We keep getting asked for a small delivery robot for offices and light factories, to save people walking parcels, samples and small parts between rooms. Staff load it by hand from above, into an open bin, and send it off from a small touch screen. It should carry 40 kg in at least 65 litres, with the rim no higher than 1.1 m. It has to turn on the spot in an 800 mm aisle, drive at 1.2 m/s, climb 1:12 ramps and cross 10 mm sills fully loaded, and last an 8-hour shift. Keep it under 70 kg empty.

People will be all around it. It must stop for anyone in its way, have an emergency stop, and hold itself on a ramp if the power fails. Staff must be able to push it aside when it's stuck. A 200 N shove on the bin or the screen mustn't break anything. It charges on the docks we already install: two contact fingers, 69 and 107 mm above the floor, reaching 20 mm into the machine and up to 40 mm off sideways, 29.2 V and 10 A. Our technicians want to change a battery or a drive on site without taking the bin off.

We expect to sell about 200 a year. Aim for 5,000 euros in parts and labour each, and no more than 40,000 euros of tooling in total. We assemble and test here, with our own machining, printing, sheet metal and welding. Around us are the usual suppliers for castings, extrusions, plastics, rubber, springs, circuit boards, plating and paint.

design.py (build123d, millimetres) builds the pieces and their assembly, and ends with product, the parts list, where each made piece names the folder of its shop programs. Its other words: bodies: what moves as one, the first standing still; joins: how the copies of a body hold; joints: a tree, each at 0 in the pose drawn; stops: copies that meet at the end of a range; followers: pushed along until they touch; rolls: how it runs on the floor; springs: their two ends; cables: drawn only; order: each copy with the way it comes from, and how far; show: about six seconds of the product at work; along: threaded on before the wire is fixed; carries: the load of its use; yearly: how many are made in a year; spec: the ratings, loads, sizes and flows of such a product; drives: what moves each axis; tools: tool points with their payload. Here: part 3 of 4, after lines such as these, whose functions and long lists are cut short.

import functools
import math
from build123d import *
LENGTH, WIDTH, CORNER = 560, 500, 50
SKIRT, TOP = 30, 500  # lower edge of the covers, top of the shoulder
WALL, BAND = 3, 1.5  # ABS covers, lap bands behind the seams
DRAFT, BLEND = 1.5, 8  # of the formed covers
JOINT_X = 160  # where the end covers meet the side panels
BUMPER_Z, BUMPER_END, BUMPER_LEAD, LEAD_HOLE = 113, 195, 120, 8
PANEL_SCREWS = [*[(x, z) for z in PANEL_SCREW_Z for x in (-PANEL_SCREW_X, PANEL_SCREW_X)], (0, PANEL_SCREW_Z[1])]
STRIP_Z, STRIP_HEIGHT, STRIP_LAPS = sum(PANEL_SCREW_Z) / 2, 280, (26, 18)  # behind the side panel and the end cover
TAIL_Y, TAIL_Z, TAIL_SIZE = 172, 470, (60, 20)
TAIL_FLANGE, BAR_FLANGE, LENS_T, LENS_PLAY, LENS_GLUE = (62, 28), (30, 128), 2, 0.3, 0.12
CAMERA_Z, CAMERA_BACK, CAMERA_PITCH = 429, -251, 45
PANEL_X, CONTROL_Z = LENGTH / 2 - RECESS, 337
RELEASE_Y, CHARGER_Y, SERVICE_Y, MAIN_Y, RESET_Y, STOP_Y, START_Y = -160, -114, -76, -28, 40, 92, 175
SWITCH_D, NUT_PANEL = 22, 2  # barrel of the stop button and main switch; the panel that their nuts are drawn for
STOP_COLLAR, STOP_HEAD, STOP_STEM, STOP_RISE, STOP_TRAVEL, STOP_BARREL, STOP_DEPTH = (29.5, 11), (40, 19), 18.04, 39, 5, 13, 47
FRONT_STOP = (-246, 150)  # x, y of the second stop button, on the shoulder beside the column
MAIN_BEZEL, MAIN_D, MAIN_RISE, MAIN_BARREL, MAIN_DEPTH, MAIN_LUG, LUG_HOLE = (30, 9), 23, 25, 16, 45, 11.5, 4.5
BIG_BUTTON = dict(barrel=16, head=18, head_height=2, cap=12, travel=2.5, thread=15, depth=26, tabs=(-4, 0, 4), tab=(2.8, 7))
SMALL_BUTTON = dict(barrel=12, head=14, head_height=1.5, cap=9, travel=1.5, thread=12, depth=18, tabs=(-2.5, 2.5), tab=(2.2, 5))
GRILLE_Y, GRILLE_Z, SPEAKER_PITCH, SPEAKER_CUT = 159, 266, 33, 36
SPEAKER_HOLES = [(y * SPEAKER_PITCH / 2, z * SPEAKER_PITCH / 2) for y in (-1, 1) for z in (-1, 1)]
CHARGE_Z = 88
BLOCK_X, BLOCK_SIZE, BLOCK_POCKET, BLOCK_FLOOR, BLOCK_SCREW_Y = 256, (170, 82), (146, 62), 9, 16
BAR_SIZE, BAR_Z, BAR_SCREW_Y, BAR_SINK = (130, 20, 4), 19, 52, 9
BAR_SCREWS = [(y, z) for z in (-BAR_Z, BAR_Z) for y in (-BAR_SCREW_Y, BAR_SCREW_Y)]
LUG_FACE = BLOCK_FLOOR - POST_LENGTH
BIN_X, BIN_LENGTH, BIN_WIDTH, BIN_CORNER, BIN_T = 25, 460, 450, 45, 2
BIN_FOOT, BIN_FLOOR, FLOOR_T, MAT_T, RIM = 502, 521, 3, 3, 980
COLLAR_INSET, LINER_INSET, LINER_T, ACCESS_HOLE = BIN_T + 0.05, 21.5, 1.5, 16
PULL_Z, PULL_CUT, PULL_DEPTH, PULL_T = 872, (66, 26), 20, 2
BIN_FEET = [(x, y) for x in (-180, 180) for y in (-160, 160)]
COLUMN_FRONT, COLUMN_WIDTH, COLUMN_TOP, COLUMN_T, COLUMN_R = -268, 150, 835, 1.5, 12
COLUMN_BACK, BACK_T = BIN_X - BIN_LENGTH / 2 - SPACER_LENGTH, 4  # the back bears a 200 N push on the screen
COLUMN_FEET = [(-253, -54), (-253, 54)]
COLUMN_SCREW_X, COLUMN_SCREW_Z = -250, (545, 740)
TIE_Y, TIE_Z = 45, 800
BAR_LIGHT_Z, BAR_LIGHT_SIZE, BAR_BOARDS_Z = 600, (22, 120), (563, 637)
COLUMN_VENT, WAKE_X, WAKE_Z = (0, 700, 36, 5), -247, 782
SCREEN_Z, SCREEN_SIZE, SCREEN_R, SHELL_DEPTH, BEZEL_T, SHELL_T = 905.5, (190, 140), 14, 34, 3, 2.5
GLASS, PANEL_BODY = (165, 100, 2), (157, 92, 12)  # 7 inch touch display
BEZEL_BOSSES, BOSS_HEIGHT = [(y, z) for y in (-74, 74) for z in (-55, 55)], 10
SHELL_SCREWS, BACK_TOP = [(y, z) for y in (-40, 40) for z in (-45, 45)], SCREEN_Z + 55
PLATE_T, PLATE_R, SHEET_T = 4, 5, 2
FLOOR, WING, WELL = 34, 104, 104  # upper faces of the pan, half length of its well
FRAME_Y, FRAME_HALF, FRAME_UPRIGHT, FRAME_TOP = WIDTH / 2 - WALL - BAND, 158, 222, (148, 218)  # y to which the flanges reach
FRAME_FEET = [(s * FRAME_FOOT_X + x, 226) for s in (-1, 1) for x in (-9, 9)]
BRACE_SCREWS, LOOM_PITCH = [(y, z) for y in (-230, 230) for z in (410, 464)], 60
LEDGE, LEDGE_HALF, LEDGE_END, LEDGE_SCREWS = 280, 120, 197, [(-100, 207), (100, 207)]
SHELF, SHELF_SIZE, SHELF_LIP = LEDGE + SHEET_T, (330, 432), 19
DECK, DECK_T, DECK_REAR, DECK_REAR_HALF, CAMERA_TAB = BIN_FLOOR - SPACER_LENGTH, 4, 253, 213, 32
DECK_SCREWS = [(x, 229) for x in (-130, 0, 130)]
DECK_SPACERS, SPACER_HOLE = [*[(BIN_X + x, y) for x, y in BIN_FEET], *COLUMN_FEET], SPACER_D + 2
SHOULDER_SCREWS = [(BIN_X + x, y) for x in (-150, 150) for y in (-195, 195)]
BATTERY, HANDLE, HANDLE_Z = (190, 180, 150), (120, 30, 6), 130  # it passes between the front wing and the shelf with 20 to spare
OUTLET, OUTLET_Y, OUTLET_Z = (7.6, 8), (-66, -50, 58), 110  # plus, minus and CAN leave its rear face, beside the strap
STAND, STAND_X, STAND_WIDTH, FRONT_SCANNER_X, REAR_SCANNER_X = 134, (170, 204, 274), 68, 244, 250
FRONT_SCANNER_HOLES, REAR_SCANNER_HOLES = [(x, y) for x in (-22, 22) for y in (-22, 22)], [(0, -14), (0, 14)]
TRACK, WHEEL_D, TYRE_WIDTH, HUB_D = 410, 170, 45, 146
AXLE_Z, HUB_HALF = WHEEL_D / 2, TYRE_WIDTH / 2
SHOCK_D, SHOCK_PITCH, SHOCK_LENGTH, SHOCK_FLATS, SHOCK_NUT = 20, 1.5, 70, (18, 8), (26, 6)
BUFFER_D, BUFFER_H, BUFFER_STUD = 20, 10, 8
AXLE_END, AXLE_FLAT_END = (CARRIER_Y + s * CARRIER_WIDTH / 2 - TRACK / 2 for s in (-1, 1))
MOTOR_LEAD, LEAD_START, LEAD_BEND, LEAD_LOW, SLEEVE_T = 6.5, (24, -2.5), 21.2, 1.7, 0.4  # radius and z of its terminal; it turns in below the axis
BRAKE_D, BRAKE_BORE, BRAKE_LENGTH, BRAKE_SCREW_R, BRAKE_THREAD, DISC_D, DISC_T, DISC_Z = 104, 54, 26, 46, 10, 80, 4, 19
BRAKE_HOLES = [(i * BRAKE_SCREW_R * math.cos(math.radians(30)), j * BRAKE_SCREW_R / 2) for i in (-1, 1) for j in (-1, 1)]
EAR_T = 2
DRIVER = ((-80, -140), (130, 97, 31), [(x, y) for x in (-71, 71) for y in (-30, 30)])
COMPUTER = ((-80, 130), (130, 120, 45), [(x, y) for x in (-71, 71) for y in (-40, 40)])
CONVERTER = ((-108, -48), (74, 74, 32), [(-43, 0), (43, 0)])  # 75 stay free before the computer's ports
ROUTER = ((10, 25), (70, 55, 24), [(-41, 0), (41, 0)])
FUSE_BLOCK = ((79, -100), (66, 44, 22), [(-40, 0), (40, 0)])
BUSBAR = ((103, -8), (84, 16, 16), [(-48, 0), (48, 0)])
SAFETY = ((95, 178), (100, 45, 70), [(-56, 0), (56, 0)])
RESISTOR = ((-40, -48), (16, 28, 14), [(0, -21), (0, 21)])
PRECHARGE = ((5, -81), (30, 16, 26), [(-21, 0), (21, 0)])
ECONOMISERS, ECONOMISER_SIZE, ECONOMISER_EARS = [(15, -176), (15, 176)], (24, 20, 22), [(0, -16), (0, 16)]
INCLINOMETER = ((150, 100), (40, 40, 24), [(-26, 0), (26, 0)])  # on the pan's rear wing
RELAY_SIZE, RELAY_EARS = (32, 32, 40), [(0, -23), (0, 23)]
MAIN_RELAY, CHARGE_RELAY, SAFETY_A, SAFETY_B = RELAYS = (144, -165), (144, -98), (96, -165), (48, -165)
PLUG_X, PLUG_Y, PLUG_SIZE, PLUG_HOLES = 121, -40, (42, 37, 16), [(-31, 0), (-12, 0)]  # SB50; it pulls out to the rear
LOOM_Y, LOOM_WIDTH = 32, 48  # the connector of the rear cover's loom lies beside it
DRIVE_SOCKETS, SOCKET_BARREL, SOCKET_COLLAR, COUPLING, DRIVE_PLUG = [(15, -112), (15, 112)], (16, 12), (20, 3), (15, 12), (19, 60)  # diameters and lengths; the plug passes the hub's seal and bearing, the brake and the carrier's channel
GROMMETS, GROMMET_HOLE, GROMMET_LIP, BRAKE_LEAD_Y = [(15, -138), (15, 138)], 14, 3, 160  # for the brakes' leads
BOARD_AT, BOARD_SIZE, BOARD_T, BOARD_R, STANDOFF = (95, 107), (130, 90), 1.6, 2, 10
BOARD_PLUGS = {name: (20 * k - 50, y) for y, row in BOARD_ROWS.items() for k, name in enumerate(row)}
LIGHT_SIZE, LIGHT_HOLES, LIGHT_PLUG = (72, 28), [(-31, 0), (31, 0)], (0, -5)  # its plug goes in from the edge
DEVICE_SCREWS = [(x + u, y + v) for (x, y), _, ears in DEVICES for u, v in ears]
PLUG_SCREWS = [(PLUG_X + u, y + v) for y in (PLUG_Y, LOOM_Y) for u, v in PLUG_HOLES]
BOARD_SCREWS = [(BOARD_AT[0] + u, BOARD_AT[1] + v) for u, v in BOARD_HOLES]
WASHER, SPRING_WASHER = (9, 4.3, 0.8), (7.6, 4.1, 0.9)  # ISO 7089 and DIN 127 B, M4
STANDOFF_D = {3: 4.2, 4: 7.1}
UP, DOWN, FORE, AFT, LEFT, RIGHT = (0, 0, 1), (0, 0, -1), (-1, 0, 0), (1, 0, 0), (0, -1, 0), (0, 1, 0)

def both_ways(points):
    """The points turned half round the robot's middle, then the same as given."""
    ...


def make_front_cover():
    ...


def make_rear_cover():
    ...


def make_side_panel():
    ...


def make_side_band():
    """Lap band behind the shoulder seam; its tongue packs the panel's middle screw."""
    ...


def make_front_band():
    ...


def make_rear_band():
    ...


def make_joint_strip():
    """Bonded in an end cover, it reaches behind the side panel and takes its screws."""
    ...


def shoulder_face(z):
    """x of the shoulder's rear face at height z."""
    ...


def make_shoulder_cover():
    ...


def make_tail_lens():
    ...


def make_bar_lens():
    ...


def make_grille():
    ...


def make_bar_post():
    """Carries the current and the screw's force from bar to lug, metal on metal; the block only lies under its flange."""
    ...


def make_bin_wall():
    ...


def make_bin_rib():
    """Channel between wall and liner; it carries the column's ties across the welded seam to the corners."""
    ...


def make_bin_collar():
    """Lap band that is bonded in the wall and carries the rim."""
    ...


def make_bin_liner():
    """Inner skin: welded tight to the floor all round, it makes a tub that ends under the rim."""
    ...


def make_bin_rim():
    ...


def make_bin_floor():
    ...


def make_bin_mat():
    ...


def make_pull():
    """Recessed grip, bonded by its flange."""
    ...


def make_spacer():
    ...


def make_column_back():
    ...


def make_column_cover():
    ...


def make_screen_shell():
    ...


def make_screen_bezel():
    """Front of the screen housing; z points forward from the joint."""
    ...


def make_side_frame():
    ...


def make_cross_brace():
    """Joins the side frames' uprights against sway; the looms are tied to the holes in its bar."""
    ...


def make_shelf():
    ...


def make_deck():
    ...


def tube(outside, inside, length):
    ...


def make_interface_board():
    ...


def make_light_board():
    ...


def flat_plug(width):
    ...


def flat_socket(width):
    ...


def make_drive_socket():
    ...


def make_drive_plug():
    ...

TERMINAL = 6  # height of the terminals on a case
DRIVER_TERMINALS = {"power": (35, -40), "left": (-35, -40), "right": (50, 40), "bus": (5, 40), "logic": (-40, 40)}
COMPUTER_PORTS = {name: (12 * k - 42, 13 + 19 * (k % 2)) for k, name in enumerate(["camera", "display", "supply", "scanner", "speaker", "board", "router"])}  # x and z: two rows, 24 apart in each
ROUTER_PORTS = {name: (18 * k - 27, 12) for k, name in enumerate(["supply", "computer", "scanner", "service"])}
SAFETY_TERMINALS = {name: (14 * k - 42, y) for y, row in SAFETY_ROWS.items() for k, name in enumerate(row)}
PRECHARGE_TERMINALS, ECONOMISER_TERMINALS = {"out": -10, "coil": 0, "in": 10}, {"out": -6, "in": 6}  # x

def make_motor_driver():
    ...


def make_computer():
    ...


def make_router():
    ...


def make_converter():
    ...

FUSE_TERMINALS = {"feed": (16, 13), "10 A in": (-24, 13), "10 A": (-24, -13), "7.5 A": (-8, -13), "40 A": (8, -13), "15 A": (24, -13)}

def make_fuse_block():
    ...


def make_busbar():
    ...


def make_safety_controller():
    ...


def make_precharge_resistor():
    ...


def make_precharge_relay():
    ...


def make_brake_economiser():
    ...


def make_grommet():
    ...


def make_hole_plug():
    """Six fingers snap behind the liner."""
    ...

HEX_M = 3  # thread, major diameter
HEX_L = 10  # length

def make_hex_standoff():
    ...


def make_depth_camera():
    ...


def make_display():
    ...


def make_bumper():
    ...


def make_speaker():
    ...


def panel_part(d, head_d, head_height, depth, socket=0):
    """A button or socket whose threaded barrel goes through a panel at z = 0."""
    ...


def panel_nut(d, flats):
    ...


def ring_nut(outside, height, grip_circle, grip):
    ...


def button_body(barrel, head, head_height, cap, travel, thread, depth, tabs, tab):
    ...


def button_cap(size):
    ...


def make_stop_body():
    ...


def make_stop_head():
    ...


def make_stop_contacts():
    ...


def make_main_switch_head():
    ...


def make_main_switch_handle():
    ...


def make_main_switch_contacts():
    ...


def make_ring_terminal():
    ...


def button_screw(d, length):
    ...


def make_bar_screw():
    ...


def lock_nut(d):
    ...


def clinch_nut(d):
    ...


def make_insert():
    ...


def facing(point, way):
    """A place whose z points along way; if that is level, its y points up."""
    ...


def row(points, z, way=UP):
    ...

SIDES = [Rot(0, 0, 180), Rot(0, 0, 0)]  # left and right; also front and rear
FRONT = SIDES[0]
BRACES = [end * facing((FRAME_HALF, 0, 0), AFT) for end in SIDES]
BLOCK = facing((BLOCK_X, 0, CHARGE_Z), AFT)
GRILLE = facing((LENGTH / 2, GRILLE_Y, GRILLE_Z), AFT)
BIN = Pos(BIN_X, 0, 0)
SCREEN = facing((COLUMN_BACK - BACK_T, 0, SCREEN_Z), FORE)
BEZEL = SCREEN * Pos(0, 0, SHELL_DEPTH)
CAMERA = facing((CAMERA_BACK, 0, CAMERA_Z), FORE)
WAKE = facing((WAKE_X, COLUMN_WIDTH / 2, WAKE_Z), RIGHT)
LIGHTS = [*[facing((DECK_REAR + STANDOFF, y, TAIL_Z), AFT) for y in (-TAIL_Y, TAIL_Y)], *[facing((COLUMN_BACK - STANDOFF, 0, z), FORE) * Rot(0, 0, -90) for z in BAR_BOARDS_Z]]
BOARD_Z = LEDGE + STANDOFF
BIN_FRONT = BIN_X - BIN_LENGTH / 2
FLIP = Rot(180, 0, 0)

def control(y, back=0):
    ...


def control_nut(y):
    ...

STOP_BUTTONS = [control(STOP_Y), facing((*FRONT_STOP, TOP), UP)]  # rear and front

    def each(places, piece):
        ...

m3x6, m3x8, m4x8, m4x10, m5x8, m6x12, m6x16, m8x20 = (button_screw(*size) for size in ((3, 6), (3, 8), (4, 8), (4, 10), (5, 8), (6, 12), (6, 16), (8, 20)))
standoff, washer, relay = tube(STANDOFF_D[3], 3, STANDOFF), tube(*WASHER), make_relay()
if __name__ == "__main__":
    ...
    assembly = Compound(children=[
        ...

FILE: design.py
        *each([BLOCK * p for p in row(BAR_SCREWS, BLOCK_FLOOR + BAR_SIZE[2])], make_bar_screw()),  # Bar screw
        *each([BLOCK * p for p in row(BAR_SCREWS, LUG_FACE)], make_bar_post()),  # Bar post
        *each([BLOCK * Pos(y, z, LUG_FACE) * FLIP * Rot(0, 0, 180) for y, z in BAR_SCREWS if y < 0], make_ring_terminal()),  # Ring terminal
        *each([BLOCK * Pos(y, z, LUG_FACE) * FLIP for y, z in BAR_SCREWS if y > 0], washer),  # Bar washer
        *each([BLOCK * Pos(y, z, LUG_FACE - WASHER[2]) * FLIP for y, z in BAR_SCREWS], tube(*SPRING_WASHER)),  # Spring washer
        *each([BLOCK * Pos(y, z, LUG_FACE - WASHER[2] - SPRING_WASHER[2]) * FLIP for y, z in BAR_SCREWS], lock_nut(4)),  # Bar nut
        *each([BLOCK * Pos(y, 0, BLOCK_FLOOR) for y in (-BLOCK_SCREW_Y, BLOCK_SCREW_Y)], washer),  # Block washer
        *each([BLOCK * Pos(y, 0, BLOCK_FLOOR + WASHER[2]) for y in (-BLOCK_SCREW_Y, BLOCK_SCREW_Y)], button_screw(4, 16)),  # Block screw
        *each(SIDES, make_side_frame()),  # Side frame
        *each(row(both_ways(FRAME_FEET), WING + SHEET_T), clinch_nut(6)),  # Foot nut
        *each(row(both_ways(LEDGE_SCREWS), LEDGE - SHEET_T, DOWN), clinch_nut(5)),  # Ledge nut
        *each(row(both_ways(DECK_SCREWS), DECK - DECK_T - SHEET_T, DOWN), clinch_nut(5)),  # Deck nut
        *each([side * facing((x, FRAME_Y - SHEET_T, z), LEFT) for side in SIDES for x, z in PANEL_SCREWS], clinch_nut(4)),  # Panel nut
        *each([side * facing((s * (FRAME_HALF - SHEET_T), y, z), (-s, 0, 0)) for side in SIDES for s in (-1, 1) for y, z in BRACE_SCREWS if y > 0], clinch_nut(5)),  # Brace nut
        *each(row(both_ways(FRAME_FEET), WING - PLATE_T, DOWN), m6x12),  # Foot screw
        *each(BRACES, make_cross_brace()),  # Cross brace
        *each([brace * p for brace in BRACES for p in row(BRACE_SCREWS, SHEET_T)], m5x8),  # Brace screw
        Location() * make_shelf(),  # Shelf-1
        *each(row(DEVICE_SCREWS + PLUG_SCREWS, LEDGE, DOWN), clinch_nut(4)),  # Shelf nut
        *each(row(BOARD_SCREWS, LEDGE), standoff),  # Board standoff
        *each(row(GROMMETS, SHELF), make_grommet()),  # Grommet
        *each(row(DRIVE_SOCKETS, LEDGE, DOWN), make_drive_socket()),  # Drive socket
        *each(row(DRIVE_SOCKETS, LEDGE, DOWN), panel_nut(SOCKET_BARREL[0], 19)),  # Drive socket nut
        *each(row(DRIVE_SOCKETS, LEDGE, DOWN), make_drive_plug()),  # Drive plug
        Pos(*DRIVER[0], SHELF) * make_motor_driver(),  # Motor driver-1
        Pos(*COMPUTER[0], SHELF) * make_computer(),  # Computer-1
        Pos(*CONVERTER[0], SHELF) * make_converter(),  # Converter-1
        Pos(*ROUTER[0], SHELF) * make_router(),  # Router-1
        Pos(*FUSE_BLOCK[0], SHELF) * make_fuse_block(),  # Fuse block-1
        Pos(*BUSBAR[0], SHELF) * make_busbar(),  # Busbar-1
        Pos(*SAFETY[0], SHELF) * make_safety_controller(),  # Safety controller-1
        Pos(*RESISTOR[0], SHELF) * make_precharge_resistor(),  # Precharge resistor-1
        Pos(*PRECHARGE[0], SHELF) * make_precharge_relay(),  # Precharge relay-1
        *each(row(ECONOMISERS, SHELF), make_brake_economiser()),  # Brake economiser
        *each(row(RELAYS[:2], SHELF), relay),  # Relay
        *each(row(RELAYS[2:], SHELF), relay),  # Safety relay
        *each(row(DEVICE_SCREWS, SHELF + EAR_T), m4x8),  # Device screw
        Pos(PLUG_X, PLUG_Y, SHELF) * flat_socket(PLUG_SIZE[1]),  # Battery socket-1
        Pos(PLUG_X, PLUG_Y, SHELF) * flat_plug(PLUG_SIZE[1]),  # Battery plug-1
        Pos(PLUG_X, LOOM_Y, SHELF) * flat_socket(LOOM_WIDTH),  # Loom socket-1
        Pos(PLUG_X, LOOM_Y, SHELF) * flat_plug(LOOM_WIDTH),  # Loom plug-1
        *each(row(PLUG_SCREWS, SHELF + PLUG_SIZE[2]), button_screw(4, 20)),  # Socket screw
        Pos(*BOARD_AT, BOARD_Z) * make_interface_board(),  # Interface board-1
        *each(row(BOARD_SCREWS, BOARD_Z + BOARD_T), m3x6),  # Board screw
        *each(row(both_ways(LEDGE_SCREWS), SHELF), m5x8),  # Shelf screw
        Location() * make_deck(),  # Deck-1
        *each(row(both_ways(DECK_SCREWS), DECK), button_screw(5, 10)),  # Deck screw
        *each(row(SHOULDER_SCREWS, DECK - DECK_T), tube(STANDOFF_D[4], 4, 12)),  # Shoulder standoff
        *each(row(DECK_SPACERS, DECK) + [facing((COLUMN_BACK, y, TIE_Z), AFT) for y in (-TIE_Y, TIE_Y)], make_spacer()),  # Spacer
        *each(row(DECK_SPACERS, DECK - DECK_T, DOWN), m6x12),  # Spacer screw
        CAMERA * make_depth_camera(),  # Depth camera-1
        *each([CAMERA * Pos(0, s * CAMERA_PITCH / 2, -DECK_T) * FLIP for s in (-1, 1)], m3x8),  # Camera screw
        *each([light * p for light in LIGHTS[:2] for p in row(LIGHT_HOLES, -STANDOFF)], make_hex_standoff()),  # Tail standoff
        *each([light * p for light in LIGHTS[:2] for p in row(LIGHT_HOLES, -STANDOFF - DECK_T, DOWN)], m3x8),  # Tail screw
        *each([light * p for light in LIGHTS[2:] for p in row(LIGHT_HOLES, -STANDOFF)], standoff),  # Light standoff
        *each(LIGHTS, make_light_board()),  # Light board
        *each([light * p for light in LIGHTS for p in row(LIGHT_HOLES, BOARD_T)], m3x6),  # Light screw
        FRONT * make_front_cover(),  # Front cover-1
        FRONT * make_front_band(),  # Front band-1

        FRONT * Pos(0, 0, BUMPER_Z) * make_bumper(),  # Bumper-1
        Location() * make_rear_cover(),  # Rear cover-1
        Location() * make_rear_band(),  # Rear band-1
        *each([end * Pos(0, 0, STRIP_Z) * turn * Pos(JOINT_X, FRAME_Y + BAND / 2, 0) for end in SIDES for turn in (Location(), FLIP)], make_joint_strip()),  # Joint strip
        GRILLE * make_grille(),  # Grille-1
        GRILLE * Pos(0, 0, -WALL) * make_speaker(),  # Speaker-1
        *each([GRILLE * p for p in row(SPEAKER_HOLES, BAND)], button_screw(3, 12)),  # Speaker screw
        *each([GRILLE * p for p in row(SPEAKER_HOLES, -WALL - 2.5, DOWN)], lock_nut(3)),  # Speaker nut
        *each(STOP_BUTTONS, make_stop_body()),  # Stop body
        *each(STOP_BUTTONS, make_stop_head()),  # Stop head
        *each([button * Pos(0, 0, NUT_PANEL - WALL) for button in STOP_BUTTONS], ring_nut(29, 6, 29, 2.9)),  # Stop nut
        *each(STOP_BUTTONS, make_stop_contacts()),  # Stop contacts
        control(MAIN_Y) * make_main_switch_head(),  # Main switch head-1
        control(MAIN_Y) * Rot(0, 0, -90) * make_main_switch_handle(),  # Main switch handle-1
        control_nut(MAIN_Y) * ring_nut(28.6, 5, 29.2, 2.4),  # Main switch nut-1
        control(MAIN_Y) * make_main_switch_contacts(),  # Main switch contacts-1
        *each([control(y) for y in (RESET_Y, START_Y)], button_body(**BIG_BUTTON)),  # Button body
        control(RESET_Y) * button_cap(BIG_BUTTON),  # Reset cap-1
        control(START_Y) * button_cap(BIG_BUTTON),  # Start cap-1
        *each([control_nut(y) for y in (RESET_Y, START_Y)], panel_nut(16, 18)),  # Button nut
        control(RELEASE_Y) * button_body(**SMALL_BUTTON),  # Release body-1
        control(RELEASE_Y) * button_cap(SMALL_BUTTON),  # Release cap-1
        control_nut(RELEASE_Y) * panel_nut(12, 14),  # Release nut-1
        control(CHARGER_Y) * panel_part(12, 16, 4, 20, socket=8),  # Charger socket-1
        control(SERVICE_Y) * panel_part(12, 16, 4, 20, socket=9),  # Service socket-1
        *each([control_nut(y) for y in (CHARGER_Y, SERVICE_Y)], panel_nut(12, 14)),  # Socket nut
        *each([Pos(0, y, 0) * Rot(90, 0, 0) for y in (WALL - WIDTH / 2, WIDTH / 2)], make_side_panel()),  # Side panel
        *each([Pos(0, y, 0) * Rot(90, 0, 0) for y in (-FRAME_Y, FRAME_Y + BAND)], make_side_band()),  # Side band
        *each([side * facing((x, WIDTH / 2, z), RIGHT) for side in SIDES for x, z in PANEL_SCREWS], m4x10),  # Panel screw
        Location() * make_shoulder_cover(),  # Shoulder cover-1
        *each([facing((shoulder_face(TAIL_Z) - WALL - LENS_GLUE, y, TAIL_Z), AFT) * Rot(-DRAFT, 0, 0) for y in (-TAIL_Y, TAIL_Y)], make_tail_lens()),  # Tail lens
        *each(row(SHOULDER_SCREWS, TOP), m4x10),  # Shoulder screw
        Location() * make_column_back(),  # Column back-1
        *each(row(COLUMN_FEET, BIN_FLOOR + BACK_T), m6x12),  # Column foot screw
        *each([facing((x, y, TIE_Z), way) for x, way in ((COLUMN_BACK - BACK_T, FORE), (BIN_FRONT + 2 * BIN_T, AFT)) for y in (-TIE_Y, TIE_Y)], m6x12),  # Tie screw
        Location() * make_column_cover(),  # Column cover-1
        facing((COLUMN_FRONT + COLUMN_T, 0, BAR_LIGHT_Z), FORE) * make_bar_lens(),  # Bar lens-1
        WAKE * panel_part(8, 12, 9, 14),  # Wake button-1
        WAKE * Pos(0, 0, NUT_PANEL - COLUMN_T) * panel_nut(8, 10),  # Wake nut-1
        *each([facing((COLUMN_SCREW_X, way[1] * COLUMN_WIDTH / 2, z), way) for way in (LEFT, RIGHT) for z in COLUMN_SCREW_Z], m3x6),  # Column screw
        SCREEN * make_screen_shell(),  # Screen shell-1
        *each([SCREEN * p for p in row(SHELL_SCREWS, SHELL_T)], washer),  # Shell washer
        *each([SCREEN * p for p in row(SHELL_SCREWS, SHELL_T + WASHER[2])], m4x8),  # Shell screw
        BEZEL * make_screen_bezel(),  # Screen bezel-1
        BEZEL * Pos(0, 0, BEZEL_T - GLASS[2]) * make_display(),  # Display-1
        *each([SCREEN * p for p in row(BEZEL_BOSSES, SHELL_DEPTH - BOSS_HEIGHT, DOWN)], make_insert()),  # Bezel insert
        *each([SCREEN * p for p in row(BEZEL_BOSSES, SHELL_DEPTH - BOSS_HEIGHT - SHELL_T, DOWN)], m3x8),  # Bezel screw
        BIN * make_bin_wall(),  # Bin wall-1
        facing((BIN_FRONT + BIN_T, 0, TIE_Z), AFT) * make_bin_rib(),  # Bin rib-1
        BIN * Pos(0, 0, BIN_FLOOR) * make_bin_floor(),  # Bin floor-1
        BIN * Pos(0, 0, BIN_FLOOR + FLOOR_T) * make_bin_mat(),  # Bin mat-1
        BIN * make_bin_collar(),  # Bin collar-1
        BIN * make_bin_liner(),  # Bin liner-1
        *each([facing((BIN_FRONT + LINER_INSET + LINER_T, y, TIE_Z), AFT) for y in (-TIE_Y, TIE_Y)], make_hole_plug()),  # Hole plug
        BIN * make_bin_rim(),  # Bin rim-1
        *each([BIN * facing((0, way[1] * BIN_WIDTH / 2, PULL_Z), way) for way in (LEFT, RIGHT)], make_pull()),  # Pull
        *each([BIN * p for p in row(BIN_FEET, BIN_FLOOR + FLOOR_T)], m6x12),  # Bin screw
    ])


# ================================================================ product

def copies(name, count, first=1):
    return [f"{name}-{k}" for k in range(first, first + count)]


def made(name, material, finish, **words):
    return {name: {"folder": name.lower().replace(" ", "_"), "material": material, "finish": finish, **words}}


def unit(name, sold_as, material, finish, grams, **words):
    return {name: {"bought": sold_as, "material": material, "finish": finish, "grams": grams, **words}}


def tapped(d, pitch, points, depth):
    return [{"male": False, "d": d, "pitch": pitch, "from": [x, y, 0], "to": [x, y, depth]} for x, y in points]


def barrel(d, pitch, depth):
    return [{"male": True, "d": d, "pitch": pitch, "from": [0, 0, -0.5], "to": [0, 0, -depth]}]


def nut_thread(d, pitch, height=3):
    return [{"male": False, "d": d, "pitch": pitch, "from": [0, 0, -NUT_PANEL], "to": [0, 0, -NUT_PANEL - height]}]


def lead(d, finish, *corners):
    """A cable on the frame along straight runs between corner points, with round bends."""
    points = [Vector(*p) for p in corners]
    ways = [(b - a).normalized() for a, b in zip(points, points[1:])]
    through = [(points[0], ways[0])]
    for k in range(1, len(points) - 1):
        room = min((points[k + s] - points[k]).length / (1 if k + s in (0, len(points) - 1) else 2) for s in (-1, 1))
        reach = min(4 * d * math.tan(math.radians(ways[k - 1].get_angle(ways[k])) / 2), room)
        through += [(points[k] - ways[k - 1] * reach, ways[k - 1]), (points[k] + ways[k] * reach, ways[k])]
    through.append((points[-1], ways[-1]))
    through = [t for k, t in enumerate(through) if k == 0 or (t[0] - through[k - 1][0]).length > 0.5]
    return {"d": d, "finish": finish, "through": [["frame", [round(v, 2) for v in p], [round(v, 3) for v in way]] for p, way in through]}


def arch(a, z, b):
    """Corner points from a, up or down to height z, across, and on to b."""
    return a, (*a[:2], z), (*b[:2], z), b


def on_top(at, size, x, y):
    return at[0] + x, at[1] + y, SHELF + size[2] + TERMINAL


def relay_in(at, y=6):
    return on_top(at, RELAY_SIZE, 9, y)


def relay_out(at, y=6):
    return on_top(at, RELAY_SIZE, -9, y)


def coil(at, x=0):
    return on_top(at, RELAY_SIZE, x, -11)


def fuse(name, y=0):
    return on_top(*FUSE_BLOCK[:2], FUSE_TERMINALS[name][0], FUSE_TERMINALS[name][1] + y)


def bus(x, y=0):
    return on_top(*BUSBAR[:2], x, y)


def driver(name, x=0):
    return on_top(*DRIVER[:2], DRIVER_TERMINALS[name][0] + x, DRIVER_TERMINALS[name][1])


def converter(x, y):
    return on_top(*CONVERTER[:2], x, y)


def safety(name, x=0):
    return on_top(*SAFETY[:2], SAFETY_TERMINALS[name][0] + x, SAFETY_TERMINALS[name][1])


def resistor(y):
    return on_top(*RESISTOR[:2], 0, y)


def precharge(name):
    return on_top(*PRECHARGE[:2], PRECHARGE_TERMINALS[name], 0)


def economiser(at, name):
    return on_top(at, ECONOMISER_SIZE, ECONOMISER_TERMINALS[name], 0)


def drive_socket(k, x=0):
    return DRIVE_SOCKETS[k][0] + x, DRIVE_SOCKETS[k][1], LEDGE + SOCKET_BARREL[1]


def plug(name):
    return BOARD_AT[0] + BOARD_PLUGS[name][0], BOARD_AT[1] + BOARD_PLUGS[name][1], BOARD_Z + BOARD_T


def port(device, ports, name, z):
    """Corner points from a side port, straight on for the length of a plug, and up to height z."""
    x, y, low = device[0][0] + ports[name][0], device[0][1] - device[1][1] / 2 - TERMINAL, SHELF + ports[name][1]
    return (x, y, low), (x, y - PORT_ROOM, low), (x, y - PORT_ROOM, z)


def computer(name, z):
    return port(COMPUTER, COMPUTER_PORTS, name, z)


def router(name, z):
    return port(ROUTER, ROUTER_PORTS, name, z)


def down_to(point, z):
    return (*point[:2], z), point


def from_socket(y, z, room=18):
    """Corner points from the back of the battery's or the loom's socket up to height z."""
    return (SOCKET_END, y, PLUG_Z), (SOCKET_END - room, y, PLUG_Z), (SOCKET_END - room, y, z)


def loom_way(name):
    return LOOM_Y + 5 * (LOOM_WAYS.index(name) - len(LOOM_WAYS) // 2)


def from_loom(name, z, room=14):
    return from_socket(loom_way(name), z, room)


def to_loom(name, start, top, x=206):
    """From the rear cover to the loom's plug, in a loop that lets the cover stand 160 away."""
    return start, (x, *start[1:]), *arch((x, *start[1:]), top, (180, loom_way(name), PLUG_Z))[1:], (PLUG_END, loom_way(name), PLUG_Z)


def behind(y, depth, z=CONTROL_Z):
    return PANEL_X - depth, y, z


def from_battery(k, x):
    y, z = OUTLET_Y[k], FLOOR + OUTLET_Z
    return (BATTERY[0] / 2 + OUTLET[1], y, z), (x, y, z)


def from_display(y):
    x, z = COLUMN_BACK - BACK_T - SHELL_DEPTH + 7, SCREEN_Z - PANEL_BODY[1] / 2
    return (x, y, z), (x, y, z - 9), (-254, y, COLUMN_TOP - 15)


def from_light(k, run):
    """Corner points from a light board's plug, along the board and out past its edge."""
    return [tuple((LIGHTS[k] * Pos(LIGHT_PLUG[0], y, BOARD_T + 2)).position) for y in (LIGHT_PLUG[1], LIGHT_PLUG[1] - run)]


def on_down(corners, z):
    return *corners, (*corners[-1][:2], z)


def motor_cable(name, s, socket):
    """From the stator through the axle, and in a slack loop up to its plug."""
    body, y, z, (top, start) = f"{name} carrier", s * TRACK / 2, AXLE_Z, LEAD_START
    bend = [(start - LEAD_BEND * (1 - math.cos(a)), LEAD_BEND * (1 - math.sin(a)) - LEAD_LOW, [0, -s * math.sin(a), -math.cos(a)]) for a in map(math.radians, (0, 45, 90))]
    way_out = [(start, top, DOWN), *bend, (AXLE_END + 10, 0, (0, -s, 0)), (AXLE_END - 2, 0, (0, -s, 0)), (AXLE_END - 23, 21, UP)]
    moving = [[body, [0, y + s * along, z + up], way] for along, up, way in way_out]
    return {"d": MOTOR_LEAD, "finish": "black rubber", "through": [*moving, ["frame", [-12, s * 106, 158], UP], ["frame", [*socket, LEDGE - DRIVE_PLUG[1]], UP]]}


def brake_cable(name, s, grommet, end):
    """From the brake in a slack loop up to its grommet, and on to its economiser."""
    fixed = lead(4, BLACK, *arch((*grommet, LEDGE - 10), 330, economiser(end, "out")))
    loop = [[f"{name} carrier", [0, s * BRAKE_LEAD_Y, AXLE_Z + BRAKE_D / 2], UP], ["frame", [-20, s * BRAKE_LEAD_Y, 200], UP]]
    return {**fixed, "through": loop + fixed["through"]}


RED, BLACK, GREY, BLUE, YELLOW = "red plastic", "black plastic", "grey plastic", "#2f6fc0 plastic", "yellow plastic"
SOCKET_END, PLUG_END, PLUG_Z, PORT_ROOM = PLUG_X - PLUG_SIZE[0], PLUG_X + PLUG_SIZE[0], SHELF + PLUG_SIZE[2] / 2, 58
POLES = (PLUG_Y - 8, PLUG_Y + 8)
LOOM_WAYS = ["release", "charger", "service", "switch in", "switch out", "reset", "stop", "speaker", "start"]  # 20 poles in all
BAR_LEADS = [(BLOCK_X + LUG_FACE - 3, -BAR_SCREW_Y - 19, CHARGE_Z + z) for z in (BAR_Z, -BAR_Z)]

# Rails
#   25.6 V, 36 Ah battery with its own protection: SB50 plug, fuse block; all returns meet on the busbar (6 mm2).
#   40 A fuse: main relay, safety relays A and B, motor driver (6 mm2); 14 A rated and 34 A peak.
#   Across B lie the precharge relay and the 22 ohm resistor, in series. A closes first; the precharge relay then charges the driver at 1.2 A, B closes, and the precharge relay opens again.
#     It is closed for 0.5 s at most (20 J into a shorted driver); if the driver isn't charged by then, B stays open and A drops. In a stop all three are open, so A and B each isolate the driver alone.
#   10 A fuse, behind the main relay (1.5 mm2): converter, and from its input the safety controller, 3 A (the three relays' coils, brakes, inclinometer, and the driver's logic and encoders, which stay on in a stop).
#   The converter's 12 V, 8 A: computer 3 A, router 1 A, interface board 1 A (charge relay, lights, its own 5 V and 3.3 V).
#   15 A fuse: charge relay and upper bar (2.5 mm2); the dock gives 29.2 V, 10 A.
#   7.5 A fuse: main switch and the main relay's coil; socket for a 4 A hand charger, which also revives a flat battery (1 mm2).
#   Driving loaded without a pause takes 100 W: the 12 V loads 47, converter 4, safety controller and inclinometer 6, driver's logic 2, relay coils 5, brakes 11, traction 25.
#     It parks with a tenth of its charge left, so 829 Wh last 8.3 h.
# Loads and inputs
#   Each motor, with its Hall sensors and encoder: one channel of the driver, by a hybrid cable through the axle and a plug under the shelf. Starts and ordinary stops are ramped at 0.5 m/s2.
#   Each wheel's speed: from its socket, encoder and Hall sensors also go to the safety controller's speed monitor, which compares them.
#   Each brake: an output of the safety controller, through its own economiser, which gives 24 V (20 W) for 0.3 s to open it and then 12 V (5 W), whatever the battery's voltage.
#     The economiser has no other supply and clamps the coil at 48 V, so the brake closes as fast as without it. The two brakes hold 188 N; 101 kg on a 1:12 ramp pull 82 N.
#   Stop buttons, front and rear in series, two channels: safety controller, which drops A, B, the precharge relay and the brakes. The drives come back only by the reset button, and only if the mirror contacts show all three relays open.
#   Bumper (8k2 end resistor) and the front scanner's field outputs: safety controller. It brakes, then bars only forward travel, so the robot can back off.
#     It picks the field by the measured speed: 1500 ahead up to 1.2 m/s, 760 up to 0.6 m/s, 300 up to 0.3 m/s.
#     Loaded, down a 1:12 ramp, with brakes a fifth under their torque and 0.114 s of delay, the stops from these speeds take 1380, 430 and 160.
#     The computer slows by the motors for what it sees further off, so the brakes act at speed only if something steps into the field.
#   Inclinometer, two channels: safety controller. Ramps are mapped as zones of 0.5 m/s; on any slope over 3 %, more than 0.6 m/s trips a stop.
#   Reverse is held to 0.3 m/s and watched by the rear scanner.
#   Release button, hold-to-run, for pushing: safety controller. The brakes are open only while it is held and the mirror contacts show all three relays open; letting go closes them.
#     Over 0.3 m/s they close all the same, until it is pressed anew, so one press on the ramp rolls the robot 170. A button that is already down when the drives drop counts for nothing.
#   Start button, tail lights, light bar, charge relay: interface board. Driver, battery and safety controller: its CAN bus. Computer: a USB lead with a 3.3 V serial end.
#     At the board the start button's lead ends in a JST PH plug (2 mm pitch) and all others in JST XH (2.5 mm), so it can't be swapped with a 12 V lead.
#   Each slot leaves its scanner a view of about 190 degrees.
#   Front scanner (powered over Ethernet) and service socket: router. Rear scanner, camera, display and speaker: computer. Wake button: display.
CABLES = [
    *[lead(5, colour, *from_battery(k, 186), (186, POLES[k], PLUG_Z), (PLUG_END, POLES[k], PLUG_Z)) for k, colour in enumerate((RED, BLACK))],
    lead(5, RED, *from_socket(POLES[0], 347), *down_to(fuse("feed"), 347)),
    lead(5, BLACK, *from_socket(POLES[1], 330), *down_to(bus(32), 330)),
    lead(5, RED, *arch(fuse("40 A"), 358, relay_in(MAIN_RELAY))),
    lead(5, RED, *arch(relay_out(MAIN_RELAY, 2), 372, relay_in(SAFETY_A, 2))),
    lead(5, RED, *arch(relay_out(SAFETY_A, 2), 356, relay_in(SAFETY_B, 2))),
    lead(5, RED, *arch(relay_out(SAFETY_B, 2), 356, driver("power", 6))),
    lead(2.5, RED, *arch(relay_in(SAFETY_B, 11), 340, precharge("in"))),
    lead(2.5, RED, *arch(precharge("out"), 326, resistor(-10))),
    lead(2.5, RED, *arch(resistor(10), 356, relay_out(SAFETY_B, 11))),
    lead(5, BLACK, *arch(driver("power", -6), 370, bus(-16))),
    lead(5, RED, *arch(relay_out(MAIN_RELAY, 10), 366, fuse("10 A in"))),
    lead(3, RED, *arch(fuse("10 A"), 384, converter(-10, -29))),
    lead(3, BLACK, *arch(converter(10, -29), 352, bus(-32))),
    lead(4, RED, *arch(converter(0, -29), 384, safety("supply"))),
    lead(2.5, RED, *from_loom("switch in", 354, 8), *down_to(fuse("7.5 A", 3), 354)),
    lead(2.5, RED, *from_loom("switch out", 342), *down_to(coil(MAIN_RELAY, 5), 342)),
    lead(2.5, BLACK, *arch(coil(MAIN_RELAY, -5), 374, bus(0, 2.5))),
    lead(2.5, RED, *from_socket(loom_way("charger") - 1.3, 360, 14), *down_to(fuse("7.5 A", -3), 360)),
    lead(2.5, BLACK, *from_socket(loom_way("charger") + 1.3, 324, 10), *down_to(bus(0, -2.5), 324)),
    lead(4, RED, BAR_LEADS[0], (BAR_LEADS[0][0], -86, BAR_LEADS[0][2]), (BAR_LEADS[0][0], -86, 135), (190, -86, 135), (190, -86, 350), *down_to(relay_in(CHARGE_RELAY), 350)),
    lead(4, RED, *arch(relay_out(CHARGE_RELAY), 358, fuse("15 A"))),
    lead(4, BLACK, BAR_LEADS[1], (BAR_LEADS[1][0], -84, BAR_LEADS[1][2]), (228, -84, BAR_LEADS[1][2]), (228, -70, 122), (196, -70, 122), (196, -70, 322), *down_to(bus(16), 322)),
    motor_cable("left", -1, DRIVE_SOCKETS[0]),
    motor_cable("right", 1, DRIVE_SOCKETS[1]),
    lead(MOTOR_LEAD, "black rubber", *arch(drive_socket(0), 358, driver("left"))),
    lead(MOTOR_LEAD, "black rubber", *arch(drive_socket(1), 370, driver("right"))),
    lead(3, YELLOW, *arch(drive_socket(0, 5), 418, safety("left speed"))),
    lead(3, YELLOW, *arch(drive_socket(1, -5), 376, safety("right speed"))),
    brake_cable("left", -1, GROMMETS[0], ECONOMISERS[0]),
    brake_cable("right", 1, GROMMETS[1], ECONOMISERS[1]),
    lead(4, BLACK, *arch(economiser(ECONOMISERS[0], "in"), 424, safety("left brake"))),
    lead(4, BLACK, *arch(economiser(ECONOMISERS[1], "in"), 376, safety("right brake"))),
    lead(4, BLACK, *computer("supply", 342), *down_to(converter(-16, 29), 342)),
    lead(4, BLACK, *router("supply", 338), *down_to(converter(16, 29), 338)),
    lead(4, BLACK, *arch(converter(0, 29), 342, plug("supply"))),
    lead(4, GREY, *arch(driver("bus"), 346, plug("driver"))),
    lead(4, GREY, *from_battery(2, 194), (194, 80, 394), *down_to(plug("battery"), 394)),
    lead(4, GREY, *arch(coil(CHARGE_RELAY), 350, plug("charge"))),
    lead(4, GREY, *arch(safety("board"), 392, plug("safety"))),
    lead(4, YELLOW, *arch(driver("logic"), 388, safety("driver"))),
    lead(4, YELLOW, *arch(coil(SAFETY_A), 388, safety("relay a"))),
    lead(4, YELLOW, *arch(coil(SAFETY_B), 396, safety("relay b"))),
    lead(4, YELLOW, *arch(precharge("coil"), 429, safety("precharge"))),
    lead(4, YELLOW, *arch((*INCLINOMETER[0], WING + INCLINOMETER[1][2] + TERMINAL), 160, (178, 130, 380)), *down_to(safety("slope"), 380)),
    lead(4, YELLOW, *from_loom("stop", 412), *down_to(safety("controls"), 412)),  # with the cores of reset and release
    lead(3, YELLOW, *arch((FRONT_STOP[0] + 5, FRONT_STOP[1] + 14, TOP - STOP_DEPTH), 436, safety("controls", 4))),  # front stop button
    lead(4, YELLOW, (-LENGTH / 2, -BUMPER_LEAD, BUMPER_Z), (-258, -BUMPER_LEAD, BUMPER_Z), (-258, -100, 145), (-196, -100, 145), (-196, -100, 392), *down_to(safety("bumper"), 392)),
    lead(4, YELLOW, (-FRONT_SCANNER_X + 30, 15, STAND + 18), (-192, 15, STAND + 18), (-192, 15, 404), *down_to(safety("scanner"), 404)),
    lead(4, GREY, *from_loom("start", 316), *down_to(plug("start"), 316)),
    lead(4, BLUE, *from_loom("service", 330, 18), *router("service", 330)[::-1]),
    lead(4, GREY, *from_loom("speaker", 330), *computer("speaker", 330)[::-1]),
    lead(4, GREY, *to_loom("release", behind(RELEASE_Y, 23), 370)),
    lead(4, BLACK, *to_loom("charger", behind(CHARGER_Y, 20), 374)),
    lead(4, BLUE, *to_loom("service", behind(SERVICE_Y, 20), 380)),
    lead(2.5, RED, *to_loom("switch in", behind(MAIN_Y, MAIN_DEPTH, CONTROL_Z - 15), 390)),
    lead(2.5, RED, *to_loom("switch out", behind(MAIN_Y, MAIN_DEPTH, CONTROL_Z + 15), 400, 213)),
    lead(4, GREY, *to_loom("reset", behind(RESET_Y, 33), 410)),
    lead(4, YELLOW, *to_loom("stop", behind(STOP_Y + 5, STOP_DEPTH, CONTROL_Z - 14), 402)),
    lead(4, GREY, *to_loom("speaker", (LENGTH / 2 - WALL - 20, GRILLE_Y, GRILLE_Z), 382)),
    lead(4, GREY, *to_loom("start", behind(START_Y, 33), 370, 213)),
    *[lead(2, GREY, *from_light(k, 30), (240, y, TAIL_Z - 35), *down_to(plug(name), TAIL_Z - 35)) for k, y, name in ((0, -TAIL_Y, "left tail"), (1, TAIL_Y, "right tail"))],
    *[lead(2, GREY, *on_down(from_light(k, run), z), *down_to(plug(name), z)) for k, run, z, name in ((2, 21, 434, "lower bar"), (3, 26, 440, "upper bar"))],
    lead(4, GREY, *computer("board", 336), *down_to(plug("computer"), 336)),
    lead(4, BLUE, *computer("router", 322), *router("computer", 322)[::-1]),
    lead(5, BLUE, (-FRONT_SCANNER_X + 30, 0, STAND + 18), (-192, 0, STAND + 18), (-192, 0, 362), *router("scanner", 362)[::-1]),
    lead(4, BLACK, (REAR_SCANNER_X - 20, 0, STAND + 10), (192, 0, STAND + 10), (192, 0, 336), *computer("scanner", 336)[::-1]),
    lead(4, BLACK, (CAMERA_BACK, 0, CAMERA_Z - 38), (-215, 0, CAMERA_Z - 38), *computer("camera", CAMERA_Z - 38)[::-1]),
    lead(5, BLACK, *from_display(-27), (-254, -27, 410), *computer("display", 410)[::-1]),
    lead(4, GREY, *from_display(25), (WAKE_X, 25, WAKE_Z), (WAKE_X, COLUMN_WIDTH / 2 - 14, WAKE_Z)),
]

WHITE, SEAM_BLUE, LIT, DARK_RED, FRAME_PAINT = "#f1f1ee plastic", "#1d3a86 plastic", "#1ea6ff plastic", "#a5161c plastic", "dark grey paint"
STEEL, THIN_STEEL, STAINLESS, ALLOY, SOFT_ALLOY = "mild steel S235", "steel DC01", "stainless steel 304", "aluminium 6061-T6", "aluminium 5052-H32"
CASTOR = "swivel castor, top plate 77 x 67, 75 x 25 polyurethane, 75 kg"
MOTOR = "frameless outer-rotor motor 128 x 30, 24 V, 150 W, 5 N m rated, 12 N m peak, Hall sensors"
ENCODER = "magnetic encoder ring and reader 62, 4096 steps"
STOP = "emergency stop button 22 mm, 40 mm head, twist release, 2 NC"
MAIN_SWITCH = "panel selector switch 22 mm, 2 positions, maintained, 1 NO"
BUTTON, RELEASE = "panel push button 16 mm, momentary, flush, 3 A", "panel push button 12 mm, momentary, flush, 2 A"
BRAKE = "slim spring-applied brake 8 N m, opens at 24 V 20 W, stays open at 12 V 5 W, 104 x 26, hollow, for a 44 square hub"
SHOCK = "oil shock absorber M20 x 1.5, stroke 10, 3 N s/mm up to 200 N, with spring cap and lock nut"
CONNECTOR, LOOM = "two-pole battery connector SB50, 50 A, mating pair", "keyed latching connector, 20 poles, 9 A, mating pair"
HYBRID = "keyed hub-motor connector, 3 x 30 A and 7 signals, M16 panel socket and overmoulded cable plug 19 across"
STANDARD = {  # every screw without a lock nut has a locking patch on its thread
    "ISO7380 M3x6": ["Scanner screw", "Board screw", "Light screw", "Column screw"], "ISO7380 M3x8": ["Camera screw", "Bezel screw", "Tail screw"], "ISO7380 M3x12": ["Speaker screw"],
    "ISO7380 M4x6": ["Bracket screw"], "ISO7380 M4x8": ["Device screw", "Shell screw"], "ISO7380 M4x10": ["Panel screw", "Shoulder screw"], "ISO7380 M4x12": ["Hub screw"],
    "ISO7380 M4x16": ["Block screw"], "ISO7380 M4x20": ["Socket screw"], "ISO7380 M5x8": ["Shelf screw", "Brace screw"], "ISO7380 M5x10": ["Deck screw"],
    "ISO7380 M6x12": ["Foot screw", "Spacer screw", "Column foot screw", "Tie screw", "Bin screw"], "ISO7380 M6x16": ["Pedestal screw", "Shock screw"], "ISO7380 M8x20": ["Castor screw", "Pad screw"],
    "ISO4762 M4x40": ["Brake screw"], "ISO4762 M6x25": ["Clamp screw"], "ISO4026 M6x16": ["Pin screw"], "ISO10642 M4x25": ["Bar screw"], "ISO7089 M4": ["Bar washer", "Block washer", "Shell washer"], "INSERT M3x4": ["Bezel insert"],
    "ISO10511 M3": ["Speaker nut"], "ISO10511 M4": ["Bar nut"], "ISO7040 M8": ["Castor nut"],
    "CLINCH M4": ["Panel nut", "Shelf nut"], "CLINCH M5": ["Ledge nut", "Deck nut", "Brace nut"], "CLINCH M6": ["Foot nut"],
    "STANDOFF M3x10": ["Board standoff", "Light standoff"], "STANDOFF M4x12": ["Shoulder standoff"], "BEARING 6004": ["Bearing inner ring", "Bearing outer ring"],
}
HEADS = {"Panel screw": "#f1f1ee paint", "Tie screw": "stainless steel", "Bin screw": "stainless steel", "Speaker screw": "stainless steel", "Bar screw": "brass"}
PIECES = {
    **made("Front cover", "ABS V0", WHITE), **made("Rear cover", "ABS V0", WHITE), **made("Side panel", "ABS V0", WHITE), **made("Shoulder cover", "ABS V0", WHITE),
    **made("Front band", "ABS", SEAM_BLUE), **made("Rear band", "ABS", SEAM_BLUE), **made("Side band", "ABS", SEAM_BLUE), **made("Joint strip", "ABS", WHITE),
    **made("Tail lens", "acrylic", LIT), **made("Bar lens", "acrylic", LIT), **made("Grille", SOFT_ALLOY, "#8b8c90 paint"),
    **made("Charge block", "PC V0", "#55565a plastic"), **made("Charge bar", "brass C360", "brass"), **made("Bar post", "brass C360", "brass"),
    **made("Bin wall", SOFT_ALLOY, "#f3f1e9 paint"), **made("Bin floor", SOFT_ALLOY, "#f3f1e9 paint"), **made("Bin rib", SOFT_ALLOY, "#f3f1e9 paint"),
    **made("Bin collar", "ABS", SEAM_BLUE), **made("Bin liner", SOFT_ALLOY, "#f3f1e9 paint"), **made("Bin rim", "ABS", "#f3f1e9 plastic"),
    **made("Bin mat", "rubber EPDM", "grey rubber"), **made("Pull", "ABS", "#5c5c5c plastic"), **made("Spacer", ALLOY, "aluminium"),
    **made("Column back", SOFT_ALLOY, "#14181f paint"), **made("Column cover", SOFT_ALLOY, "#14181f paint"),
    **made("Screen shell", "ABS", "#2a62b0 plastic"), **made("Screen bezel", "PA12", "#2a62b0 paint"),
    **made("Chassis", STEEL, FRAME_PAINT), **made("Side frame", THIN_STEEL, FRAME_PAINT), **made("Cross brace", THIN_STEEL, "zinc steel"),
    **made("Battery strap", THIN_STEEL, "zinc steel"), **made("Battery stop", THIN_STEEL, "zinc steel"), **made("Scanner stand", THIN_STEEL, "zinc steel"), **made("Battery pad", "foam", "black rubber"),
    **made("Shelf", SOFT_ALLOY, "aluminium"), **made("Deck", SOFT_ALLOY, "aluminium"),
    **made("Pedestal", ALLOY, "aluminium"), **made("Pivot pin", "stainless steel 303", "stainless steel"), **made("Castor pad", STEEL, "zinc steel"),
    **made("Shock plate", STEEL, "zinc steel"), **made("Shock spring", "spring steel", "blackened steel"),
    **made("Carrier", ALLOY, "aluminium"), **made("Axle clamp", STEEL, "zinc steel"), **made("Axle", "steel C45", "blackened steel"),
    **made("Hub", ALLOY, "aluminium"), **made("Hub cap", ALLOY, "aluminium"), **made("Tyre", "rubber NR", "black rubber"),
    **made("Interface board", "FR4", "green"), **made("Light board", "FR4", "white"),
    **{name: {"bought": size, **({"finish": HEADS[name]} if name in HEADS else {})} for size, names in STANDARD.items() for name in names},
    **unit("Castor plate", CASTOR, "zinc steel", "zinc steel", 153), **unit("Castor fork", CASTOR, "zinc steel", "zinc steel", 194), **unit("Castor wheel", CASTOR, "rubber", "grey rubber", 87),
    **unit("Stator", MOTOR, "electrical steel and copper", "copper", 1250), **unit("Magnet ring", MOTOR, "steel and neodymium", "nickel", 410),
    **unit("Encoder ring", ENCODER, "rubber-bonded ferrite on steel", BLACK, 25), **unit("Encoder reader", ENCODER, "pa6", "green plastic", 6),
    **unit("Shaft seal", "rotary shaft seal 20 x 35 x 7, type A, nbr", "rubber", "black rubber", 9), **unit("Stator key", "parallel key DIN6885 A 6 x 6 x 14, steel C45", "steel C45", "steel", 3.6),
    **unit("Shim", "shim ring 20 x 28 x 1, steel, DIN 988", "steel", "steel", 2.4),
    **unit("Lead sleeve", "insulating sleeve 6.5 x 0.4, silicone on glass braid", "silicone", "white rubber", 0.5, flexible=True), **unit("Lead bush", "rubber cable bush for an 11 mm hole and 6.5 mm cable", "rubber", "black rubber", 1),
    **unit("Bush", "flanged composite bush 16 x 18 x 12, flange 24", "mild steel strip with sintered bronze and PTFE lining", "tin-plated steel", 6.29),
    **unit("Stop buffer", "rubber stop buffer 20 x 10, one stud M6 x 8", "rubber on steel", "black rubber", 9, threads=barrel(6, 1, BUFFER_STUD)),
    **unit("Shock body", SHOCK, "steel", "blackened steel", 130, threads=[{"male": True, "d": SHOCK_D, "pitch": SHOCK_PITCH, "from": [0, 0, 0], "to": [0, 0, SHOCK_LENGTH - SHOCK_FLATS[1]]}]),
    **unit("Shock rod", SHOCK, "hardened steel", "steel", 40), **unit("Shock nut", SHOCK, "steel", "zinc steel", 13, threads=tapped(SHOCK_D, SHOCK_PITCH, [(0, 0)], SHOCK_NUT[1])),
    **unit("Brake body", BRAKE, "steel and copper", "zinc steel", 950, threads=tapped(4, 0.7, BRAKE_HOLES, BRAKE_THREAD)), **unit("Brake disc", BRAKE, "steel with friction linings", "dark grey plastic", 60),
    **unit("Battery", "LiFePO4 battery 25.6 V 36 Ah with protection, thermistor, CAN and two handles", "cells in a steel case", "#2456a6 paint", 8400),
    **unit("Battery plug", CONNECTOR, "pc", GREY, 45), **unit("Battery socket", CONNECTOR, "pc", GREY, 45), **unit("Loom plug", LOOM, "pa6", BLACK, 25), **unit("Loom socket", LOOM, "pa6", BLACK, 25),
    **unit("Drive socket", HYBRID, "brass", "nickel", 22, threads=barrel(SOCKET_BARREL[0], 1.5, SOCKET_BARREL[1])), **unit("Drive socket nut", HYBRID, "brass", "nickel", 3, threads=nut_thread(SOCKET_BARREL[0], 1.5)),
    **unit("Drive plug", HYBRID, "pa6", BLACK, 25),
    **unit("Motor driver", "two-channel servo driver 24 V, 2 x 15 A, 30 A peak, CAN, with its own logic supply and travel inhibit inputs", "aluminium", "black paint", 450),
    **unit("Safety controller", "programmable safety controller 24 V 5 W, 16 inputs, speed monitor for two wheels, 12 outputs of 2 A, CAN", "pc", YELLOW, 280),
    **unit("Inclinometer", "two-channel safety inclinometer, gyro-compensated, 24 V 1 W", "aluminium", "aluminium", 80),
    **unit("Brake economiser", "holding-voltage reducer for a brake coil, 20 to 32 V in, 24 V for 0.3 s then 12 V, 1.5 A, fast turn-off", "pbt", BLACK, 25),
    **unit("Precharge relay", "force-guided DC relay 30 V 6 A with mirror contact, coil 24 V", "pbt", BLACK, 30),
    **unit("Safety relay", "DC contactor 48 V 70 A with mirror contact, coil 24 V", "pbt", BLACK, 110), **unit("Precharge resistor", "aluminium-housed resistor 22 ohm, 25 W", "aluminium", "aluminium", 15),
    **unit("Computer", "fanless box computer 12 V 25 W with inertial sensor", "aluminium", "dark grey paint", 950),
    **unit("Converter", "DC-DC converter 24 V to 12 V, 100 W", "aluminium", "aluminium", 280), **unit("Router", "dual-band router with PoE port, 12 V 8 W", "abs", BLACK, 130),

    **unit("Fuse block", "blade fuse block: 40, 15 and 7.5 A on one feed, 10 A by itself", "pbt", BLACK, 110), **unit("Busbar", "five-stud busbar 100 A", "brass", "brass", 90),
    **unit("Relay", "DC power relay 48 V 70 A, coil 9 to 32 V with diode", "pbt", BLACK, 75),
    **unit("Grommet", "rubber grommet for a 14 mm hole, 14 x 8, 2 mm panel", "rubber", "black rubber", 1.5, flexible=True),
    **unit("Hole plug", "hole plug 16 mm, flat head 20, panel 1.5", "pa66", "#f3f1e9 plastic", 0.95), **unit("Spring washer", "spring lock washer M4, DIN 127 B, 4.1 x 7.6 x 0.9", "zinc steel", "zinc steel", 0.19),
    **unit("Tail standoff", "hexagon standoff M3 x 10, female-female, 5.5 across flats, brass", "brass", "brass", 1.76, threads=tapped(HEX_M, 0.5, [(0, 0)], HEX_L)),
    **unit("Front scanner", "2D laser scanner, 270 degrees, 20 m, switched fields, two field outputs, PoE, 4 W", "pc", BLACK, 230, threads=tapped(3, 0.5, FRONT_SCANNER_HOLES, 6)),
    **unit("Rear scanner", "2D laser scanner, 12 m, USB, 1 W", "pc", BLACK, 60, threads=tapped(3, 0.5, REAR_SCANNER_HOLES, 6)),
    **unit("Depth camera", "stereo depth camera 90 x 25 x 25, USB, 2 W", "aluminium", BLACK, 75, threads=tapped(3, 0.5, [(0, s * CAMERA_PITCH / 2) for s in (-1, 1)], 6)),
    **unit("Display", "7 inch touch display, USB-C, 5 V 4 W", "glass", "#2c7fd6 plastic", 260),
    **unit("Bumper", "self-adhesive switching safety edge 20 x 7, 8k2 end resistor, 660 long", "rubber", "#2b2f3d rubber", 110, flexible=True),
    **unit("Speaker", "rear-mounted voice loudspeaker 40 x 40 x 20, 8 ohm, 3 W", "zinc steel", BLACK, 43), **unit("Ring terminal", "crimp ring terminal M4, 2.5 mm2", "copper", "tin", 1.5),
    **unit("Stop body", STOP, "pa6", GREY, 14, threads=barrel(SWITCH_D, 1.5, STOP_BARREL)), **unit("Stop head", STOP, "pa6", DARK_RED, 14),
    **unit("Stop nut", STOP, "pa6", GREY, 4, threads=nut_thread(SWITCH_D, 1.5, 6)), **unit("Stop contacts", STOP, "pa6", GREY, 28),
    **unit("Main switch head", MAIN_SWITCH, "pa6", GREY, 12, threads=barrel(SWITCH_D, 1.5, MAIN_BARREL)), **unit("Main switch handle", MAIN_SWITCH, "pa6", DARK_RED, 7),
    **unit("Main switch nut", MAIN_SWITCH, "pa6", GREY, 2.5, threads=nut_thread(SWITCH_D, 1.5, 5)), **unit("Main switch contacts", MAIN_SWITCH, "pa6", GREY, 20),
    **unit("Button body", BUTTON, STAINLESS, "stainless steel", 13.7, threads=barrel(16, 1, 15)), **unit("Button nut", BUTTON, "nickel brass", "nickel", 2.4, threads=nut_thread(16, 1)),
    **unit("Reset cap", BUTTON, STAINLESS, "stainless steel", 2.3), **unit("Start cap", BUTTON, STAINLESS, "#2fbf9a plastic", 2.3),
    **unit("Release body", RELEASE, STAINLESS, "stainless steel", 5, threads=barrel(12, 0.75, 12)), **unit("Release cap", RELEASE, STAINLESS, "stainless steel", 0.8),
    **unit("Release nut", RELEASE, "nickel brass", "nickel", 1.1, threads=nut_thread(12, 0.75)),
    **unit("Charger socket", "round two-pole socket with shrouded contacts, 60 V 5 A, 12 mm panel thread", "pa6", BLACK, 7, threads=barrel(12, 1, 12)),
    **unit("Service socket", "round data socket, 12 mm panel thread", "pa6", BLACK, 7, threads=barrel(12, 1, 12)),
    **unit("Wake button", "panel push button 8 mm, momentary, raised", "pa6", BLACK, 4, threads=barrel(8, 0.75, 8)),
    **unit("Socket nut", "panel nut M12 x 1", "brass", "nickel", 1.5, threads=nut_thread(12, 1)),
    **unit("Wake nut", "panel nut M8 x 0.75", "brass", "nickel", 1, threads=nut_thread(8, 0.75)),
}

HANDS = [(1, "left", -1), (2, "right", 1)]  # copy number, name, side in y
SHELF_NUTS = len(DEVICE_SCREWS + PLUG_SCREWS)


def share(name, each_side, k):
    """The copies that belong to side k."""
    return copies(name, each_side, each_side * (k - 1) + 1)


PUSHED = {"stop": ("Stop head-1", STOP_Y, STOP_TRAVEL), "reset": ("Reset cap-1", RESET_Y, BIG_BUTTON["travel"]),
          "start": ("Start cap-1", START_Y, BIG_BUTTON["travel"]), "release": ("Release cap-1", RELEASE_Y, SMALL_BUTTON["travel"])}
BODIES = {"frame": ["Chassis-1"], "switch handle": ["Main switch handle-1"], "front stop button": ["Stop head-2"], **{f"{name} button": [cap] for name, (cap, _, _) in PUSHED.items()}}
JOINTS = [
    *[{"name": name, "type": "slide", "on": "frame", "moves": f"{name} button", "at": [PANEL_X, y, CONTROL_Z], "axis": FORE, "range": [0, travel]} for name, (_, y, travel) in PUSHED.items()],
    {"name": "front stop", "type": "slide", "on": "frame", "moves": "front stop button", "at": [*FRONT_STOP, TOP], "axis": DOWN, "range": [0, STOP_TRAVEL]},
    {"name": "main switch", "type": "hinge", "on": "frame", "moves": "switch handle", "at": [PANEL_X, MAIN_Y, CONTROL_Z], "axis": AFT, "range": [0, 90]},
]
JOINS = [
    *[[nut, f"Side frame-{k}", "press"] for k, _, _ in HANDS for name, count in (("Foot nut", 4), ("Ledge nut", 2), ("Deck nut", 3), ("Panel nut", 5), ("Brace nut", 4)) for nut in share(name, count, k)],
    *[[part, "Shelf-1", "press"] for part in copies("Shelf nut", SHELF_NUTS) + copies("Board standoff", 4)],
    *[[part, "Deck-1", "press"] for part in copies("Shoulder standoff", 4)],
    *[[part, "Column back-1", "press"] for part in copies("Light standoff", 4)],
    *[[part, "Screen bezel-1", "press"] for part in copies("Bezel insert", 4)],  # knurled and set in hot
    *[[part, "Front cover-1", "glue"] for part in ("Front band-1", "Bumper-1", *copies("Joint strip", 2))],  # solvent cement; the bumper has its own tape
    *[[part, "Rear cover-1", "glue"] for part in ("Rear band-1", *copies("Joint strip", 2, 3))],
    *[[f"{a}-{k}", f"{b}-{k if b == 'Side panel' else 1}", "glue"] for a, b in (("Side band", "Side panel"), ("Tail lens", "Shoulder cover"), ("Pull", "Bin wall")) for k in (1, 2)],
    ["Bin floor-1", "Bin wall-1", "weld"], ["Bin rib-1", "Bin wall-1", "weld"],  # TIG stitches
    ["Bin liner-1", "Bin floor-1", "weld"], *[[part, "Bin liner-1", "snap"] for part in copies("Hole plug", 2)],  # a tight TIG seam, laid from outside before the wall goes on
    ["Bin collar-1", "Bin wall-1", "glue"],
    ["Bin rim-1", "Bin collar-1", "glue"], ["Bin liner-1", "Bin rim-1", "glue"], ["Bin mat-1", "Bin floor-1", "rests"],
    ["Bar lens-1", "Column cover-1", "glue"], ["Display-1", "Screen bezel-1", "glue"], ["Battery pad-1", "Battery strap-1", "glue"],
]
STOPS, DRIVES, FOLLOWERS, SPRINGS, GROUPS = [], [], [], [], []


def put(what, way=UP, travel=30, **words):
    return {"put": [what] if isinstance(what, str) else what, "from": way, "travel": travel, **words}


def group(name, first, *steps):
    return {"group": name, "steps": [{"put": [first]}, *steps]}


def castor(k):
    """The steps that bolt castor k under what carries it; the nuts pass outside its fork."""
    return [put([f"Castor {part}-{k}" for part in ("plate", "fork", "wheel")], DOWN, 80), put(share("Castor screw", 4, k), UP, 25),
            *[{"put": share("Castor nut", 4, k)[first::2], "path": [[0, 0, -15], [0, 8 * s, 0], [0, 0, -70]]} for first, s in ((0, -1), (1, 1))]]
